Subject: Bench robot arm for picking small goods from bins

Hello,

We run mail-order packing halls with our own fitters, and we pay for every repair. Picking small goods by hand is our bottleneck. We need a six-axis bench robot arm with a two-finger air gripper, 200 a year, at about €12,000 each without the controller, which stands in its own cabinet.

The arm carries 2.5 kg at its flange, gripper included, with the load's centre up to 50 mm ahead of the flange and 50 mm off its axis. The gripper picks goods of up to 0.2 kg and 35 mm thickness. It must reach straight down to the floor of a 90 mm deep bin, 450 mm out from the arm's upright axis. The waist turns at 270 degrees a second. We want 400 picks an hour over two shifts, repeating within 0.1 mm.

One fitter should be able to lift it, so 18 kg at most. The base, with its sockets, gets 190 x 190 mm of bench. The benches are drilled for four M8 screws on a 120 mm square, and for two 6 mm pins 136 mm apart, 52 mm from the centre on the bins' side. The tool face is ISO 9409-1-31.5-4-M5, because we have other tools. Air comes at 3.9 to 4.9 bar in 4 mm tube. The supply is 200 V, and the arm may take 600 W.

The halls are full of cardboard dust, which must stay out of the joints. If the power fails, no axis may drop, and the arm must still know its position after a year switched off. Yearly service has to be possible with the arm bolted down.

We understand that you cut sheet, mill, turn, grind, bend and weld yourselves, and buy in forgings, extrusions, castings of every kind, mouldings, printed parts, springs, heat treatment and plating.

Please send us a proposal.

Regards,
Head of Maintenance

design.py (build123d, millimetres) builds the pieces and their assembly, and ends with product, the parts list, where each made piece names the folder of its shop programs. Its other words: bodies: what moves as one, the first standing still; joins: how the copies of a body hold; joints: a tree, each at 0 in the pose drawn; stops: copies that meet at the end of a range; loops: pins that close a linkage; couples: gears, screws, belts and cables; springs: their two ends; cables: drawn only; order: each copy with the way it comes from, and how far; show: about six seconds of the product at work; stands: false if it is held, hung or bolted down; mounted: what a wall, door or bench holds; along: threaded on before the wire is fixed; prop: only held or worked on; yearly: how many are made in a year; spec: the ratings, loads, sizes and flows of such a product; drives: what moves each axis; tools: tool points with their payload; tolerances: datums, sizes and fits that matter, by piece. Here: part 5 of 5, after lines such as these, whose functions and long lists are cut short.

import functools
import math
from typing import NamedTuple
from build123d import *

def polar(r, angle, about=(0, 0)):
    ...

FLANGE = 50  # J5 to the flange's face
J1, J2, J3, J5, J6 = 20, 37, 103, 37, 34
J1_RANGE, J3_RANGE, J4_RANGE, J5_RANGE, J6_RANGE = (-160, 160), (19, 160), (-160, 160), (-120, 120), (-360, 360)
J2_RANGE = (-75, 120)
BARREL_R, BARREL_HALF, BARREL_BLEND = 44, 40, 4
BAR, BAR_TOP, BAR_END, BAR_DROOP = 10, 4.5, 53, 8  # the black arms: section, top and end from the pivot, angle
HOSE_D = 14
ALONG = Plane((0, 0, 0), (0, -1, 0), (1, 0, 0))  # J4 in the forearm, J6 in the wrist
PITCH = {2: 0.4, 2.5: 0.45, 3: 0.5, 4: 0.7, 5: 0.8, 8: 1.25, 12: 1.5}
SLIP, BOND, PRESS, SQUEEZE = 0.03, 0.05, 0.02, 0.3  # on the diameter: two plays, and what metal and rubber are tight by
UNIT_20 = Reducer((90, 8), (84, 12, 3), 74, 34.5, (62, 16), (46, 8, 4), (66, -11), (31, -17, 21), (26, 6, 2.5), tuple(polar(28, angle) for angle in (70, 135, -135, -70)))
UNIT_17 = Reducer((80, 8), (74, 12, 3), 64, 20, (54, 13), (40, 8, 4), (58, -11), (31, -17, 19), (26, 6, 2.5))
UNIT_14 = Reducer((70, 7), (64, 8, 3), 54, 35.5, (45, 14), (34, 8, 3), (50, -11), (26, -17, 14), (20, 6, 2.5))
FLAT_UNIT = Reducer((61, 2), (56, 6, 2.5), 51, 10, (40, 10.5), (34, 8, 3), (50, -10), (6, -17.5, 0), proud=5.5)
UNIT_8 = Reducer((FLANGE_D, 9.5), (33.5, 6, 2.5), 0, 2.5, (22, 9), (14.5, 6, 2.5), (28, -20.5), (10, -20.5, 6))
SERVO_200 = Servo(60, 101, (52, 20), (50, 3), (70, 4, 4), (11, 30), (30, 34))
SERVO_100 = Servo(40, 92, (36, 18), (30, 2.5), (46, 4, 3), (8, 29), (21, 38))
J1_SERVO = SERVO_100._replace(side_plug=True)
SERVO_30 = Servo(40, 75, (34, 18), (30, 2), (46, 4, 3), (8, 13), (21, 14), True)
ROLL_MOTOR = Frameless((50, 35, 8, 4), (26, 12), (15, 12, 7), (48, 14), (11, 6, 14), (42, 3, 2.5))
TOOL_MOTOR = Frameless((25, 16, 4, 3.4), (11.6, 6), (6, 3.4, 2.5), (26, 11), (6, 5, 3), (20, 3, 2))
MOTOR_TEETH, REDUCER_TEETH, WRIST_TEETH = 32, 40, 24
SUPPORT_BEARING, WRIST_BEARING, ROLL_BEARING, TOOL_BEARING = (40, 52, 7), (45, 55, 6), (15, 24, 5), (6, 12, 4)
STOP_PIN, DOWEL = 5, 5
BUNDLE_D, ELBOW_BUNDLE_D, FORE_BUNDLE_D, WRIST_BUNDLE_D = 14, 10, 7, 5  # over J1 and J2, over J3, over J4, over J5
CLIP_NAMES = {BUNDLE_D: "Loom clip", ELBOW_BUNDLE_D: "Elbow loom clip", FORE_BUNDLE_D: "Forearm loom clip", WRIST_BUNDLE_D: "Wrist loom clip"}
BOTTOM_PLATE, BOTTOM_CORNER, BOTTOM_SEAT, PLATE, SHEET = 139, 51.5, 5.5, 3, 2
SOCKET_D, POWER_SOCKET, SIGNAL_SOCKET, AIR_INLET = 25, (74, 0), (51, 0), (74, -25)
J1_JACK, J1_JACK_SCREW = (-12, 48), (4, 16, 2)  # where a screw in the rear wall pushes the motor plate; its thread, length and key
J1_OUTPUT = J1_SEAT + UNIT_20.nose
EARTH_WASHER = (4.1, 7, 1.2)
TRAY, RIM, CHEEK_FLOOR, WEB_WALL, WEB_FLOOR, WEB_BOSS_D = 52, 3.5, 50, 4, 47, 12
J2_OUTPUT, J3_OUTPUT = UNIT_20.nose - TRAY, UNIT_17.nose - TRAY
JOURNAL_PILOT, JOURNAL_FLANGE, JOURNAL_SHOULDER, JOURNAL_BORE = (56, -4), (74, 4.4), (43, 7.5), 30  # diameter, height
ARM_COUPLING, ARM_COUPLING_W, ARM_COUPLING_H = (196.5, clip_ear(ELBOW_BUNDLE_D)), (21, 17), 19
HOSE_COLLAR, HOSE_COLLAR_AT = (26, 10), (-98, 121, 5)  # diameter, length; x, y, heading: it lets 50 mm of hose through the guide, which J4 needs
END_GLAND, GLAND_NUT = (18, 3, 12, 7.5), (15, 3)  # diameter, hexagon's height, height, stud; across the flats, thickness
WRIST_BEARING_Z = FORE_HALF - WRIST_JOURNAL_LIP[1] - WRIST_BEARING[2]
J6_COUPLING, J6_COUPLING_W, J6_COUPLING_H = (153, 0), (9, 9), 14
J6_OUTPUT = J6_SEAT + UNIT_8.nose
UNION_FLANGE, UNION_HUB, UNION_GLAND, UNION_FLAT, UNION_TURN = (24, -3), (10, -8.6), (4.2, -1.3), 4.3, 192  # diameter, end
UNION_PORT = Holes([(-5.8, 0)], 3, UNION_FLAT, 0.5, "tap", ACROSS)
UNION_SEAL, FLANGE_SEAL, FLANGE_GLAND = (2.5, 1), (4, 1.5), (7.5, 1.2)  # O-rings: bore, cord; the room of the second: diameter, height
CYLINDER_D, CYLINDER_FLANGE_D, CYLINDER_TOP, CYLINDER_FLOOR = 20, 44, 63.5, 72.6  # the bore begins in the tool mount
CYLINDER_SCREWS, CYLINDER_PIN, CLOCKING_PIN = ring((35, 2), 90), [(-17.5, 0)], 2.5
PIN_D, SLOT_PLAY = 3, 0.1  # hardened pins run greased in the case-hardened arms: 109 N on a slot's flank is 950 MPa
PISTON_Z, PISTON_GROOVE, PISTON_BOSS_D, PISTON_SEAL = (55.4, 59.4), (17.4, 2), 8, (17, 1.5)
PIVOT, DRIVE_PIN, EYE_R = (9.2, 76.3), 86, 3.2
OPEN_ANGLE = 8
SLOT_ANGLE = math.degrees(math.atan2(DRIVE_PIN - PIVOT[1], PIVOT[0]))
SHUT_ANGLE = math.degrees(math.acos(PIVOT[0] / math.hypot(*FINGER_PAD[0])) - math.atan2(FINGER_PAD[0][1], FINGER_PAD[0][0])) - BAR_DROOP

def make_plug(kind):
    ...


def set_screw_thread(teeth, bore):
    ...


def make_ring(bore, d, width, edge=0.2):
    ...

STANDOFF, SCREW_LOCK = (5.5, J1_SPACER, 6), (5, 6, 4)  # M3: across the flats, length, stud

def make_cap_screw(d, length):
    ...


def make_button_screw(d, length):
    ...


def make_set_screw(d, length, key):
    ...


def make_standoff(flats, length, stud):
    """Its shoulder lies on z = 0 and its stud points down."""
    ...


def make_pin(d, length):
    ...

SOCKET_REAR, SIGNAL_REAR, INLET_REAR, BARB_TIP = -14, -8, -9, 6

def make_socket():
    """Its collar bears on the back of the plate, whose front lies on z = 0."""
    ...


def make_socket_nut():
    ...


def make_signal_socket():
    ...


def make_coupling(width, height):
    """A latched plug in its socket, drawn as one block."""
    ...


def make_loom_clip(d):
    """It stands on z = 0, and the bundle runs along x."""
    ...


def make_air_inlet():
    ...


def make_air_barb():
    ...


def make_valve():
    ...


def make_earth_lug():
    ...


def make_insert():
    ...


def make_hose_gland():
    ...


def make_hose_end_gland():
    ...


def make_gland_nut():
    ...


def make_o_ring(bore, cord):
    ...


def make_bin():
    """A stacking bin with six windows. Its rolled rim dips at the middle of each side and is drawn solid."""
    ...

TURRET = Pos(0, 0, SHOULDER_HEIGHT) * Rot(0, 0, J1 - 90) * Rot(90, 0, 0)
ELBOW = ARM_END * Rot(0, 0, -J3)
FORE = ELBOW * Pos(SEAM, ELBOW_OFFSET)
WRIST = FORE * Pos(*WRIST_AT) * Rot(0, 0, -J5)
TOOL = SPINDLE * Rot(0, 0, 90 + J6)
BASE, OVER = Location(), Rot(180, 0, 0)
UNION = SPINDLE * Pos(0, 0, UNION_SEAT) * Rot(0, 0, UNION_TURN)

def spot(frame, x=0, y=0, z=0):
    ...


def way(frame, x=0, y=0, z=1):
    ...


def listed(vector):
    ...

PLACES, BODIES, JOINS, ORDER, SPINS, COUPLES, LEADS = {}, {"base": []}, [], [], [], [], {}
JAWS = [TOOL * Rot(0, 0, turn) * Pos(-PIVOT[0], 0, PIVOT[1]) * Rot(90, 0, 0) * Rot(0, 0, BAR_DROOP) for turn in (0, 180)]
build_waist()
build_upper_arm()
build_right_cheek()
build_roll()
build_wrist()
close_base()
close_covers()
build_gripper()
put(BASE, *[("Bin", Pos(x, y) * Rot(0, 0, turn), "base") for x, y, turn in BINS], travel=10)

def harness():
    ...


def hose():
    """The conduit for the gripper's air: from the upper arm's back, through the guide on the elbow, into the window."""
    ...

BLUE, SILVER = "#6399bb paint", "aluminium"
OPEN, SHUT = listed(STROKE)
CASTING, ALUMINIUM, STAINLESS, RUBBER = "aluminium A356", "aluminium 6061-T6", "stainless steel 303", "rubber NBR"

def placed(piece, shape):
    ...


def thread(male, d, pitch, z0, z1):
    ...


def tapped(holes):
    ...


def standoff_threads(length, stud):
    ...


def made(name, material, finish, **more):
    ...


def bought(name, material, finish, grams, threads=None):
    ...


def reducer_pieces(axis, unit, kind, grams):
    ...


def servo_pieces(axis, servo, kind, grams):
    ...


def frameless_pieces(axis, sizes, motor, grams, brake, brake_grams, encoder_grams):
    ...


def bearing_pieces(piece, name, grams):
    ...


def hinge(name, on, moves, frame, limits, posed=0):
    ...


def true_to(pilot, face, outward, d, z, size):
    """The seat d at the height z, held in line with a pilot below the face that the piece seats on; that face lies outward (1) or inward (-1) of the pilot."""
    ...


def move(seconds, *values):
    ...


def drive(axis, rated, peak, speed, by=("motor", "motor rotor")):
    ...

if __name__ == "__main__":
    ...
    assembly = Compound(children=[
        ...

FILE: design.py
        *placed("Elbow loom clip", make_loom_clip(ELBOW_BUNDLE_D)),  # Elbow loom clip
        *placed("Forearm loom clip", make_loom_clip(FORE_BUNDLE_D)),  # Forearm loom clip
        *placed("Wrist loom clip", make_loom_clip(WRIST_BUNDLE_D)),  # Wrist loom clip
        *placed("Forearm loom coupling", make_coupling(ARM_COUPLING_W[0], ARM_COUPLING_H)),  # Forearm loom coupling
        *placed("Forearm encoder coupling", make_coupling(ARM_COUPLING_W[1], ARM_COUPLING_H)),  # Forearm encoder coupling
        *placed("J6 loom coupling", make_coupling(J6_COUPLING_W[0], J6_COUPLING_H)),  # J6 loom coupling
        *placed("J6 encoder coupling", make_coupling(J6_COUPLING_W[1], J6_COUPLING_H)),  # J6 encoder coupling
        *placed("Earth lug", make_earth_lug()),  # Earth lug
        *placed("Stop pin", make_pin(STOP_PIN, 12)),  # Stop pin
        *placed("J4 stop pin", make_pin(STOP_PIN, 16)),  # J4 stop pin
        *placed("Earth washer", make_ring(*EARTH_WASHER)),  # Earth washer
        *placed("Motor plug", make_plug("power")),  # Motor plug
        *placed("Encoder plug", make_plug("encoder")),  # Encoder plug
        *placed("Harness socket", make_socket()),  # Harness socket
        *placed("Socket nut", make_socket_nut()),  # Socket nut
        *placed("Signal socket", make_signal_socket()),  # Signal socket
        *placed("Socket screw lock", make_standoff(*SCREW_LOCK)),  # Socket screw lock
        *placed("Air inlet", make_air_inlet()),  # Air inlet
        *placed("Air barb", make_air_barb()),  # Air barb
        *placed("Gripper valve", make_valve()),  # Gripper valve
        *placed("Hose gland", make_hose_gland()),  # Hose gland
        *placed("Hose end gland", make_hose_end_gland()),  # Hose end gland
        *placed("Gland nut", make_gland_nut()),  # Gland nut
        *placed("Hose collar", make_ring(HOSE_D, *HOSE_COLLAR, 1.5)),  # Hose collar
        *placed("Bin", make_bin()),  # Bin
        *placed("Piston seal", make_o_ring(*PISTON_SEAL)),  # Piston seal
        *placed("Flange seal", make_o_ring(*FLANGE_SEAL)),  # Flange seal
        *placed("Union seal", make_o_ring(*UNION_SEAL)),  # Union seal
        *placed("Insert", make_insert()),  # Insert
        *placed("Set screw", make_set_screw(3, 4, 1.5)),  # Set screw
        *placed("Jack screw", make_set_screw(*J1_JACK_SCREW)),  # Jack screw
        *placed("Encoder set screw", make_set_screw(2, 3, 0.9)),  # Encoder set screw
        *placed("Dowel", make_pin(DOWEL, 10)),  # Dowel
        *placed("Clocking pin", make_pin(CLOCKING_PIN, 8)),  # Clocking pin
        *placed("Pivot pin", make_pin(PIN_D, 16)),  # Pivot pin
        *placed("Drive pin", make_pin(PIN_D, 10)),  # Drive pin

        *placed("Button screw M3x6", make_button_screw(3, 6)),  # Button screw M3x6
        *placed("Button screw M3x8", make_button_screw(3, 8)),  # Button screw M3x8
        *placed("Button screw M3x10", make_button_screw(3, 10)),  # Button screw M3x10
        *placed("Button screw M3x12", make_button_screw(3, 12)),  # Button screw M3x12
        *placed("Button screw M3x16", make_button_screw(3, 16)),  # Button screw M3x16
        *placed("Button screw M4x8", make_button_screw(4, 8)),  # Button screw M4x8
        *placed("Cap screw M2x25", make_cap_screw(2, 25)),  # Cap screw M2x25
        *placed("Cap screw M2.5x6", make_cap_screw(2.5, 6)),  # Cap screw M2.5x6
        *placed("Cap screw M2.5x8", make_cap_screw(2.5, 8)),  # Cap screw M2.5x8
        *placed("Cap screw M2.5x12", make_cap_screw(2.5, 12)),  # Cap screw M2.5x12
        *placed("Cap screw M2.5x16", make_cap_screw(2.5, 16)),  # Cap screw M2.5x16
        *placed("Cap screw M2.5x30", make_cap_screw(2.5, 30)),  # Cap screw M2.5x30
        *placed("Cap screw M3x5", make_cap_screw(3, 5)),  # Cap screw M3x5
        *placed("Cap screw M3x8", make_cap_screw(3, 8)),  # Cap screw M3x8
        *placed("Cap screw M3x10", make_cap_screw(3, 10)),  # Cap screw M3x10
        *placed("Cap screw M3x12", make_cap_screw(3, 12)),  # Cap screw M3x12
        *placed("Cap screw M3x14", make_cap_screw(3, 14)),  # Cap screw M3x14
        *placed("Cap screw M3x16", make_cap_screw(3, 16)),  # Cap screw M3x16
        *placed("Cap screw M3x20", make_cap_screw(3, 20)),  # Cap screw M3x20
        *placed("Cap screw M3x45", make_cap_screw(3, 45)),  # Cap screw M3x45
        *placed("Cap screw M3x70", make_cap_screw(3, 70)),  # Cap screw M3x70
        *placed("Cap screw M4x8", make_cap_screw(4, 8)),  # Cap screw M4x8
        *placed("Cap screw M4x10", make_cap_screw(4, 10)),  # Cap screw M4x10
        *placed("Cap screw M4x12", make_cap_screw(4, 12)),  # Cap screw M4x12
        *placed("Cap screw M4x16", make_cap_screw(4, 16)),  # Cap screw M4x16
        *placed("Cap screw M5x10", make_cap_screw(5, 10)),  # Cap screw M5x10
        *placed("Cap screw M5x16", make_cap_screw(5, 16)),  # Cap screw M5x16
    ])

product = {
    "name": "Six-axis bin-picking industrial robot arm with two-finger gripper",
    "yearly": 200,
    "pieces": {
        **made("Pedestal", CASTING, BLUE),
        **made("Turret", CASTING, BLUE),
        **made("Upper arm", CASTING, BLUE),
        **made("Right cheek", CASTING, BLUE),
        **made("Elbow housing", CASTING, BLUE),
        **made("Forearm", CASTING, BLUE),
        **made("Wrist body", ALUMINIUM, BLUE),
        **made("Right arm cover", "ABS", BLUE),
        **made("Left arm cover", "ABS", BLUE),
        **made("Right forearm cover", "PA12", BLUE),
        **made("Left forearm cover", "PA12", BLUE),
        **made("Elbow cover", "PA12", BLUE),
        **made("Wrist cover", "PA12", BLUE),
        **made("Hose holder", "PA12", BLUE),
        **made("Hose guide", "PA12", BLUE),
        **made("J5 stop guard", "PA12", "white plastic"),
        **made("Harness collar", "PA12", "white plastic"),
        **made("Battery drawer", "PA12", BLUE),
        **made("Waist plate", ALUMINIUM, SILVER),
        **made("Reducer pulley", ALUMINIUM, SILVER),
        **made("J4 motor housing", ALUMINIUM, SILVER),
        **made("Tube bush", ALUMINIUM, SILVER),
        **made("Tube steady", "acetal (POM)", "white plastic"),
        **made("Rotary union", "brass C360", "brass"),
        **made("Journal", "aluminium 7075-T6", SILVER),
        **made("Bearing housing", "aluminium 7075-T6", SILVER),
        **made("Wrist journal", "aluminium 7075-T6", SILVER),
        **made("J4 rotor shaft", STAINLESS, "stainless steel"),
        **made("J6 rotor shaft", STAINLESS, "stainless steel"),
        **made("Tool flange", STAINLESS, "stainless steel"),
        **made("Piston", STAINLESS, "stainless steel"),
        **made("J1 cable tube", "stainless steel 304", "stainless steel"),
        **made("J4 cable tube", "stainless steel 304", "stainless steel"),
        **made("J6 air guide", "stainless steel 304", "stainless steel"),
        **made("Return spring", "spring steel", "blackened steel"),
        **made("Tool mount", ALUMINIUM, SILVER),
        **made("Gripper cylinder", ALUMINIUM, SILVER),
        **made("Gripper arm", "case-hardening steel 16MnCr5", "blackened steel"),
        **made("Finger", ALUMINIUM, "#e4e2e2 paint"),
        **made("Finger pad", RUBBER, "#e4e2e2 rubber"),
        **made("Bottom plate", "steel DC01", "zinc steel"),
        **made("Connector plate", "steel DC01", "zinc steel"),
        **made("Belt hatch", "steel DC01", "zinc steel"),
        **made("J1 motor plate", "steel DC01", "zinc steel"),
        **made("J5 motor plate", "steel DC01", "zinc steel"),
        **made("J2 clamp plate", "steel DC01", "zinc steel"),
        **made("J3 clamp plate", "steel DC01", "zinc steel"),
        **made("Belt eccentric", "steel DC01", "zinc steel"),
        **made("J1 stop buffer", RUBBER, "black rubber"),
        **made("J1 stop shoe", "steel C45", "zinc steel"),
        **made("J5 stop", ALUMINIUM, SILVER),
        **made("Battery board", "FR4", "green plastic"),
        **reducer_pieces("J1", UNIT_20, "hollow unit 20, 100 to 1, 40 N m, sealed output", 1150),
        **reducer_pieces("J2", UNIT_20, "hollow unit 20, 100 to 1, 40 N m", 1150),
        **reducer_pieces("J3", UNIT_17, "short hollow unit 17, 100 to 1, 24 N m", 680),
        **reducer_pieces("J4", UNIT_14, "hollow unit 14, 80 to 1, 7.8 N m", 570),
        **reducer_pieces("J5", FLAT_UNIT, "flat unit 14, 100 to 1, 5.4 N m, sealed output", 220),
        **reducer_pieces("J6", UNIT_8, "hollow mini unit 8, 100 to 1, 2.4 N m, sealed output", 120),
        **servo_pieces("J1", J1_SERVO, "100 W 200 V, 0.32 N m, brake 0.32 N m", 540),
        **servo_pieces("J2", SERVO_200, "200 W 200 V, 0.64 N m, brake 1.27 N m", 1150),
        **servo_pieces("J3", SERVO_100, "100 W 200 V, 0.32 N m, brake 0.32 N m", 540),
        **servo_pieces("J5", SERVO_30, "30 W 200 V, 0.095 N m, brake 0.32 N m", 400),
        **frameless_pieces("J4", ROLL_MOTOR, "50 x 8, bore 26, 48 V, 0.25 N m", 115, "0.6 N m, 24 V, held at 7 V 0.6 W, 48 x 14", 120, 20),
        **frameless_pieces("J6", TOOL_MOTOR, "25 x 4, bore 11.6, 48 V, 0.032 N m", 11, "0.06 N m, 24 V, held at 7 V 0.6 W, 26 x 11", 28, 4),
        **bearing_pieces("Support bearing", "thin section bearing 40 x 52 x 7, radial, rubbing seal on each side, 3.4 kN", 33),
        **bearing_pieces("Wrist bearing", "thin section ball bearing 6709, 45 x 55 x 6, rubbing seal on each side, 2.5 kN", 25),
        **bearing_pieces("J4 rotor bearing", "BEARING 6802", 7),
        **bearing_pieces("J6 rotor bearing", "miniature ball bearing MR126, 6 x 12 x 4", 2),
        "Motor pulley": bought("timing pulley HTD 3M, 32 teeth, bore 8 with keyway", "aluminium", SILVER, 18, tapped(set_screw_thread(MOTOR_TEETH, SERVO_100.shaft[0]))),
        "J2 motor pulley": bought("timing pulley HTD 3M, 32 teeth, bore 11 with keyway", "aluminium", SILVER, 17, tapped(set_screw_thread(MOTOR_TEETH, SERVO_200.shaft[0]))),
        "Wrist pulley": bought("timing pulley HTD 3M, 24 teeth, bore 8 with keyway", "aluminium", SILVER, 7, tapped(set_screw_thread(WRIST_TEETH, SERVO_30.shaft[0]))),
        "J5 reducer pulley": bought("timing pulley HTD 3M, 24 teeth, no flanges, bore 6 with keyway", "aluminium", SILVER, 6, tapped(set_screw_thread(WRIST_TEETH, FLAT_UNIT.shaft[0]))),
        "Short key 2 mm": bought("parallel key DIN6885 A 2 x 2 x 6, steel C45", "steel C45", "bright steel", 0.2),
        "Key 2 mm": bought("parallel key DIN6885 A 2 x 2 x 8, steel C45", "steel C45", "bright steel", 0.2),
        "Key 4 mm": bought("parallel key DIN6885 A 4 x 4 x 10, steel C45", "steel C45", "bright steel", 1.1),
        "J1 belt": bought("timing belt HTD 3M, 3 mm pitch, 9 wide, 183 long", "rubber CR", "black rubber", 4),
        "J2 belt": bought("timing belt HTD 3M, 3 mm pitch, 9 wide, 336 long", "rubber CR", "black rubber", 7),
        "J3 belt": bought("timing belt HTD 3M, 3 mm pitch, 9 wide, 288 long", "rubber CR", "black rubber", 6),
        "J5 belt": bought("timing belt HTD 3M, 3 mm pitch, 6 wide, 300 long", "rubber CR", "black rubber", 4),
        "Lip seal 74": bought("shaft seal 74 x 80 x 4", "rubber NBR", "black rubber", 4),
        "Lip seal 64": bought("shaft seal 64 x 70 x 4", "rubber NBR", "black rubber", 4),
        "Lip seal 54": bought("shaft seal 54 x 60 x 4", "rubber NBR", "black rubber", 3),
        "Stop pad": bought("urethane buffer pad 60 x 12 x 5 with two counterbored holes, 90 Shore A", "TPU", "#6399bb plastic", 4),
        "J4 stop buffer": bought("urethane round buffer 5 x 5, 90 Shore A", "TPU", "yellow plastic", 0.1),
        "Stop buffer": bought("urethane buffer sleeve 5 x 10 x 5, 90 Shore A", "TPU", "yellow plastic", 0.4),
        "Deck plug": bought("rubber blanking plug for a 7.5 hole, 8 long", "rubber NBR", "black rubber", 0.5),
        "Motor plate spacer": bought("hexagon standoff M3 x 30, male and female, stud 6", "steel", "zinc steel", 6, standoff_threads(*STANDOFF[1:])),
        "Cable bush": bought("rubber cable bush 2.8 x 4 x 3.3", "rubber CR", "black rubber", 0.1),
        "Air tube grommet": bought("rubber cable bush 2.8 x 4 x 8", "rubber CR", "black rubber", 0.1),
        "Harness grommet": bought("open rubber grommet 18 x 26", "rubber NBR", "black rubber", 3),
        "Tube end bush": bought("nylon end bush for a 20 x 1 tube", "PA6", "black plastic", 0.6),
        "Groove grommet": bought("flat rubber cable grommet 10 x 4 x 5", "rubber CR", "black rubber", 0.1),
        "Cable tie": bought("nylon cable tie 3.6 x 140", "PA6", "black plastic", 0.3),
        **{name: bought(f"nylon P-clip for a {d} mm bundle, M3", "PA6", "black plastic", 0.4 + d / 15) for d, name in CLIP_NAMES.items()},
        "Forearm loom coupling": bought("keyed latching wire-to-wire connector with ears, 18 poles, 250 V 6 A", "PBT", "black plastic", 9),
        "Forearm encoder coupling": bought("keyed latching wire-to-wire connector with ears and a screening shell, 18 poles, 50 V 1 A", "PBT", "nickel", 9),
        "J6 loom coupling": bought("keyed latching wire-to-wire connector with ears, 6 poles, 125 V 3 A", "PBT", "black plastic", 3),
        "J6 encoder coupling": bought("keyed latching wire-to-wire connector with ears and a screening shell, 6 poles, 50 V 1 A", "PBT", "nickel", 3),
        "Earth lug": bought("bare ring terminal 2.5 mm2, M4", "copper, tinned", "tin", 1.2),
        "Stop pin": bought("hardened dowel pin 5 m6 x 12, steel, ISO 8734", "hardened steel, 60 HRC", "ground steel", 1.8),
        "J4 stop pin": bought("hardened dowel pin 5 m6 x 16, steel, ISO 8734", "hardened steel, 60 HRC", "ground steel", 2.4),
        "Earth washer": bought("spring lock washer M4, DIN 7980, square section, 4.1 x 7 x 1.2", "spring steel", "zinc steel", 0.2),
        "Motor plug": bought("keyed servo plug for motor and brake, 6 poles, 250 V 6 A", "PBT", "black plastic", 2.5),
        "Encoder plug": bought("keyed encoder plug with a screening shell, 6 poles, 50 V 1 A", "PBT", "nickel", 2),
        "Harness socket": bought("circular power panel connector M23 for rear mounting, 25 poles and earth, 250 V 8 A", "brass", "nickel", 50, [thread(True, SOCKET_D, 1.5, -PLATE, 5)]),
        "Socket nut": bought("panel nut M25 x 1.5", "brass", "nickel", 6, [thread(False, SOCKET_D, 1.5, 0, 4)]),
        "Signal socket": bought("D-sub high-density panel socket, 44 poles, shell B, 60 V 3 A", "steel", "nickel", 14),
        "Socket screw lock": bought("D-sub screw lock M3, hexagon 5 x 6", "brass", "nickel", 1, standoff_threads(*SCREW_LOCK[1:])),
        "Air inlet": bought("push-in fitting M5 for 4 mm tube, with a barb behind", "brass", "nickel", 6, [thread(True, 5, PITCH[5], 0, -4)]),
        "Air barb": bought("barb fitting M3 for 2 mm tube", "brass", "nickel", 0.5, [thread(True, 3, PITCH[3], 0, -3)]),
        "Gripper valve": bought("miniature 3/2 solenoid valve 24 V 1 W, 7 bar, with surge diode", "PBT", "grey plastic", 25),
        "Hose gland": bought("swivel elbow conduit gland M12 for 14 mm hose", "PA6", "black plastic", 9, [thread(True, 12, PITCH[12], 0, -5)]),
        "Hose end gland": bought("swivel straight conduit gland M12 for 14 mm hose", "PA6", "black plastic", 2, [thread(True, 12, PITCH[12], 0, -END_GLAND[3])]),
        "Gland nut": bought("gland lock nut M12 x 1.5", "brass", "nickel", 2, [thread(False, 12, PITCH[12], 0, GLAND_NUT[1])]),
        "Hose collar": bought("split protector ring that latches into the ribs of a 14 mm hose", "PA6", "black plastic", 4),
        "Bin": {**bought("stacking bin 300 x 190 x 90", "PP", "#2f3088 plastic", 330), "prop": True},
        "Piston seal": {"bought": "ORING 17x1.5"},
        "Flange seal": {"bought": "ORING 4x1.5"},
        "Union seal": {"bought": "ORING 2.5x1"},
        "Insert": {"bought": "INSERT M3x4"},
        "Set screw": {"bought": "ISO4026 M3x4"},
        "Jack screw": {"bought": "ISO4026 M4x16"},
        "Encoder set screw": {"bought": "ISO4026 M2x3"},
        "Dowel": {"bought": "ISO2338 5x10"},
        "Clocking pin": {"bought": "ISO2338 2.5x8"},
        "Pivot pin": bought("hardened dowel pin 3 m6 x 16, steel, ISO 8734", "hardened steel, 60 HRC", "ground steel", 0.9),
        "Drive pin": bought("hardened dowel pin 3 m6 x 10, steel, ISO 8734", "hardened steel, 60 HRC", "ground steel", 0.5),
        **{name: {"bought": name.replace("Cap screw", "ISO4762").replace("Button screw", "ISO7380")} for name in PLACES if name.startswith(("Cap screw", "Button screw"))},
    },
    "bodies": BODIES,
    "joins": JOINS,
    "joints": [
        hinge("J1", "base", "turret", Pos(0, 0, J1_OUTPUT), J1_RANGE, J1),
        hinge("J2", "turret", "upper arm", TURRET * OVER, J2_RANGE, J2),
        hinge("J3", "upper arm", "elbow", ELBOW * OVER, J3_RANGE, J3),
        hinge("J4", "elbow", "forearm", FORE * ALONG.location, J4_RANGE),
        hinge("J5", "forearm", "wrist", WRIST * OVER, J5_RANGE, J5),
        hinge("J6", "wrist", "flange", TOOL * Pos(0, 0, J6_OUTPUT), J6_RANGE, J6),
        {"name": "grip", "type": "slide", "on": "flange", "moves": "piston", "at": listed(spot(TOOL, z=CYLINDER_FLOOR)), "axis": listed(way(TOOL)), "range": [OPEN, SHUT]},
        *[hinge(f"jaw {k}", "flange", f"jaw {k}", jaw, (-OPEN_ANGLE, round(SHUT_ANGLE, 2))) for k, jaw in enumerate(JAWS, 1)],
        *SPINS,
    ],
    "loops": [{"between": [f"jaw {k}", "piston"], "type": "slot", "at": listed(spot(TOOL, z=DRIVE_PIN)), "axis": listed(way(jaw)), "along": listed(way(jaw, *polar(1, SLOT_ANGLE - BAR_DROOP), 0))}
              for k, jaw in enumerate(JAWS, 1)],
    "stops": [{"joint": "grip", "at": OPEN, "between": ["Piston-1", "Tool mount-1"]}, {"joint": "grip", "at": SHUT, "between": ["Finger pad-1", "Finger pad-2"]}],
    "couples": COUPLES,
    "springs": [{"copy": "Return spring-1", "from": ["flange", listed(spot(TOOL, z=CYLINDER_FLOOR))], "to": ["piston", listed(spot(TOOL, z=PISTON_Z[1]))]}],
    # Rated and peak: the lesser of the reducer's rating and the motor's torque x belt x reducer x 0.65.
    "drives": [
        drive("J1", 26, 78, 270), drive("J2", 40, 82, 202.5), drive("J3", 24, 54, 270), drive("J4", 7.8, 23, 324, ("stator", "magnet rotor")),
        drive("J5", 5.4, 11, 324), drive("J6", 2, 4.8, 324, ("stator", "magnet rotor")),
        # Bore 20 at 3.9 and 4.9 bar, less spring and seal: 11 to 14 N at each rubber pad, for goods up to 0.2 kg. The payload is the arm's, at its flange.
        {"joint": "grip", "by": ["Tool mount-1", "Piston-1"], "rated": 90, "peak": 120, "speed": 50},
    ],
    "tools": [{"on": "Tool flange-1", "at": listed(spot(TOOL, z=FLANGE)), "payload_kg": 2.5}],
    # All rails come fused from the controller's cabinet, whose two-channel stop circuit cuts the motor rails and drops the brakes.
    #   200 V three-phase from the amplifiers: J1 and J3 0.9 A (2.9 peak), J2 1.5 A (5.3), J5 0.5 A (1.5), on 0.3 mm2 cores with an earth core.
    #   48 V three-phase from the amplifiers: J4 3.4 A (6 peak), J6 0.7 A (2).
    #   24 V, 3 A: one output for the gripper valve (0.04 A) and one for each brake. The four housed servos' brakes keep their full 24 V, 0.3 A, as long as they are lifted.
    #     Only the ring brakes of J4 and J6, which are wound for it, are lifted with 24 V for 0.2 s and then held at 7 V (0.6 W).
    #   5 V, 0.6 A: six serial encoders; only while it is off does the 3.6 V, 2600 mAh cell give them 3.4 V at up to 180 uA, 1.6 years in all. The controller reads its voltage and warns.
    # The round power socket takes the power looms (black): 18 phases, 6 brakes and their return, and earth. All their cores are insulated for 600 V.
    # The D-sub takes the encoder cables (grey), the valve and the battery board: 29 cores. Each cable has a pair for 5 V, one for data and one for back-up, which goes on to the board.
    # Power and encoders share no sleeve, plug, coupling or socket. The screens run through the couplings' shells and are clamped all round at the earthed D-sub.
    # The harness is gripped on both sides of each joint, and twists loose and greased along the axis between: base clip, J1, collar, J2, shoulder clip; couplings;
    # clip, J3, clip, J4, clip; couplings; clip, J5, grommet. No contact or pigtail takes a pull.
    # On J4 and J6 short leads go on from the encoder to stator (red, white, black) and brake (orange).
    # The earth cores bond each housed motor, and so upper arm and forearm; green-yellow wires bond pedestal, turret and elbow.
    # Air (clear tube): inlet, valve, J1, J2, hose, right tine, J5 journal, rotary union, pipe in the J6 shaft, cylinder. Its run inside the hose is left out
    "cables": [hose(), *harness()],
    "order": ORDER,
    "show": [
        move(0.3, 0, 0, 0, 0, 0, 0, OPEN), move(0.7, 0, 11, -1, 0, -10, 0, OPEN), move(0.3, 0, 11, -1, 0, -10, 0, SHUT),
        move(0.9, 0, -28, -2, 0, 30, 0, SHUT), move(1.1, 60, -22, -14, 60, 45, 90, SHUT), move(0.8, 75, 4, 0, 0, -4, 90, SHUT),
        move(0.3, 75, 4, 0, 0, -4, 90, OPEN), move(0.7, 75, -30, -10, 0, 40, 90, OPEN), move(0.8, 0, -30, -10, 0, 40, 0, OPEN), move(0.7, 0, 0, 0, 0, 0, 0, 0),
    ],
    # The journals' bearing seats are k6. On J2 and J3 they run true to the reducer's pilot; the floating housings take up all other errors.
    "tolerances": {
        "Journal": true_to(JOURNAL_PILOT[0] - SLIP, 0, 1, SUPPORT_BEARING[0] + PRESS / 2, JOURNAL_SHOULDER[1] + SUPPORT_BEARING[2] / 2, "js6"),
        "Wrist journal": {"general": "ISO 2768-mK", "features": [{"at": [0, 0, WRIST_BEARING_Z + WRIST_BEARING[2] / 2], "d": WRIST_BEARING[0] + PRESS / 2, "size": "js6", "ra": 0.8}]},
        "Turret": true_to(UNIT_20.output[0], J2_OUTPUT, -1, JOURNAL_PILOT[0], BARREL_HALF - 3, "H7"),
        "Elbow housing": true_to(UNIT_17.output[0], J3_OUTPUT, -1, JOURNAL_PILOT[0], BARREL_HALF - 3, "H7"),
        "Bearing housing": {"general": "ISO 2768-mK", "features": [{"at": [0, 0, CHEEK_FLOOR], "d": SUPPORT_BEARING[1] + SLIP, "size": "js7", "ra": 1.6}]},
    },
    "stands": False,
    "mounted": ["Pedestal-1", "Bin-1", "Bin-2", "Bin-3"],  # only the pedestal is bolted down; the bins stand loose on the bench
    "spec": {"grams": 15300, "volts": 200, "watts": 600, "mates": [["Tool flange-1", "PCD 31.5"]],
             "flows": [{"of": "air", "bar": 4.9, "in": listed(spot(UNION, 0, UNION_FLAT + BARB_TIP - 1, UNION_PORT.spots[0][0])), "out": listed(spot(TOOL, 6, 0, PISTON_Z[0] - 1)), "bore": 0.8}]},
}
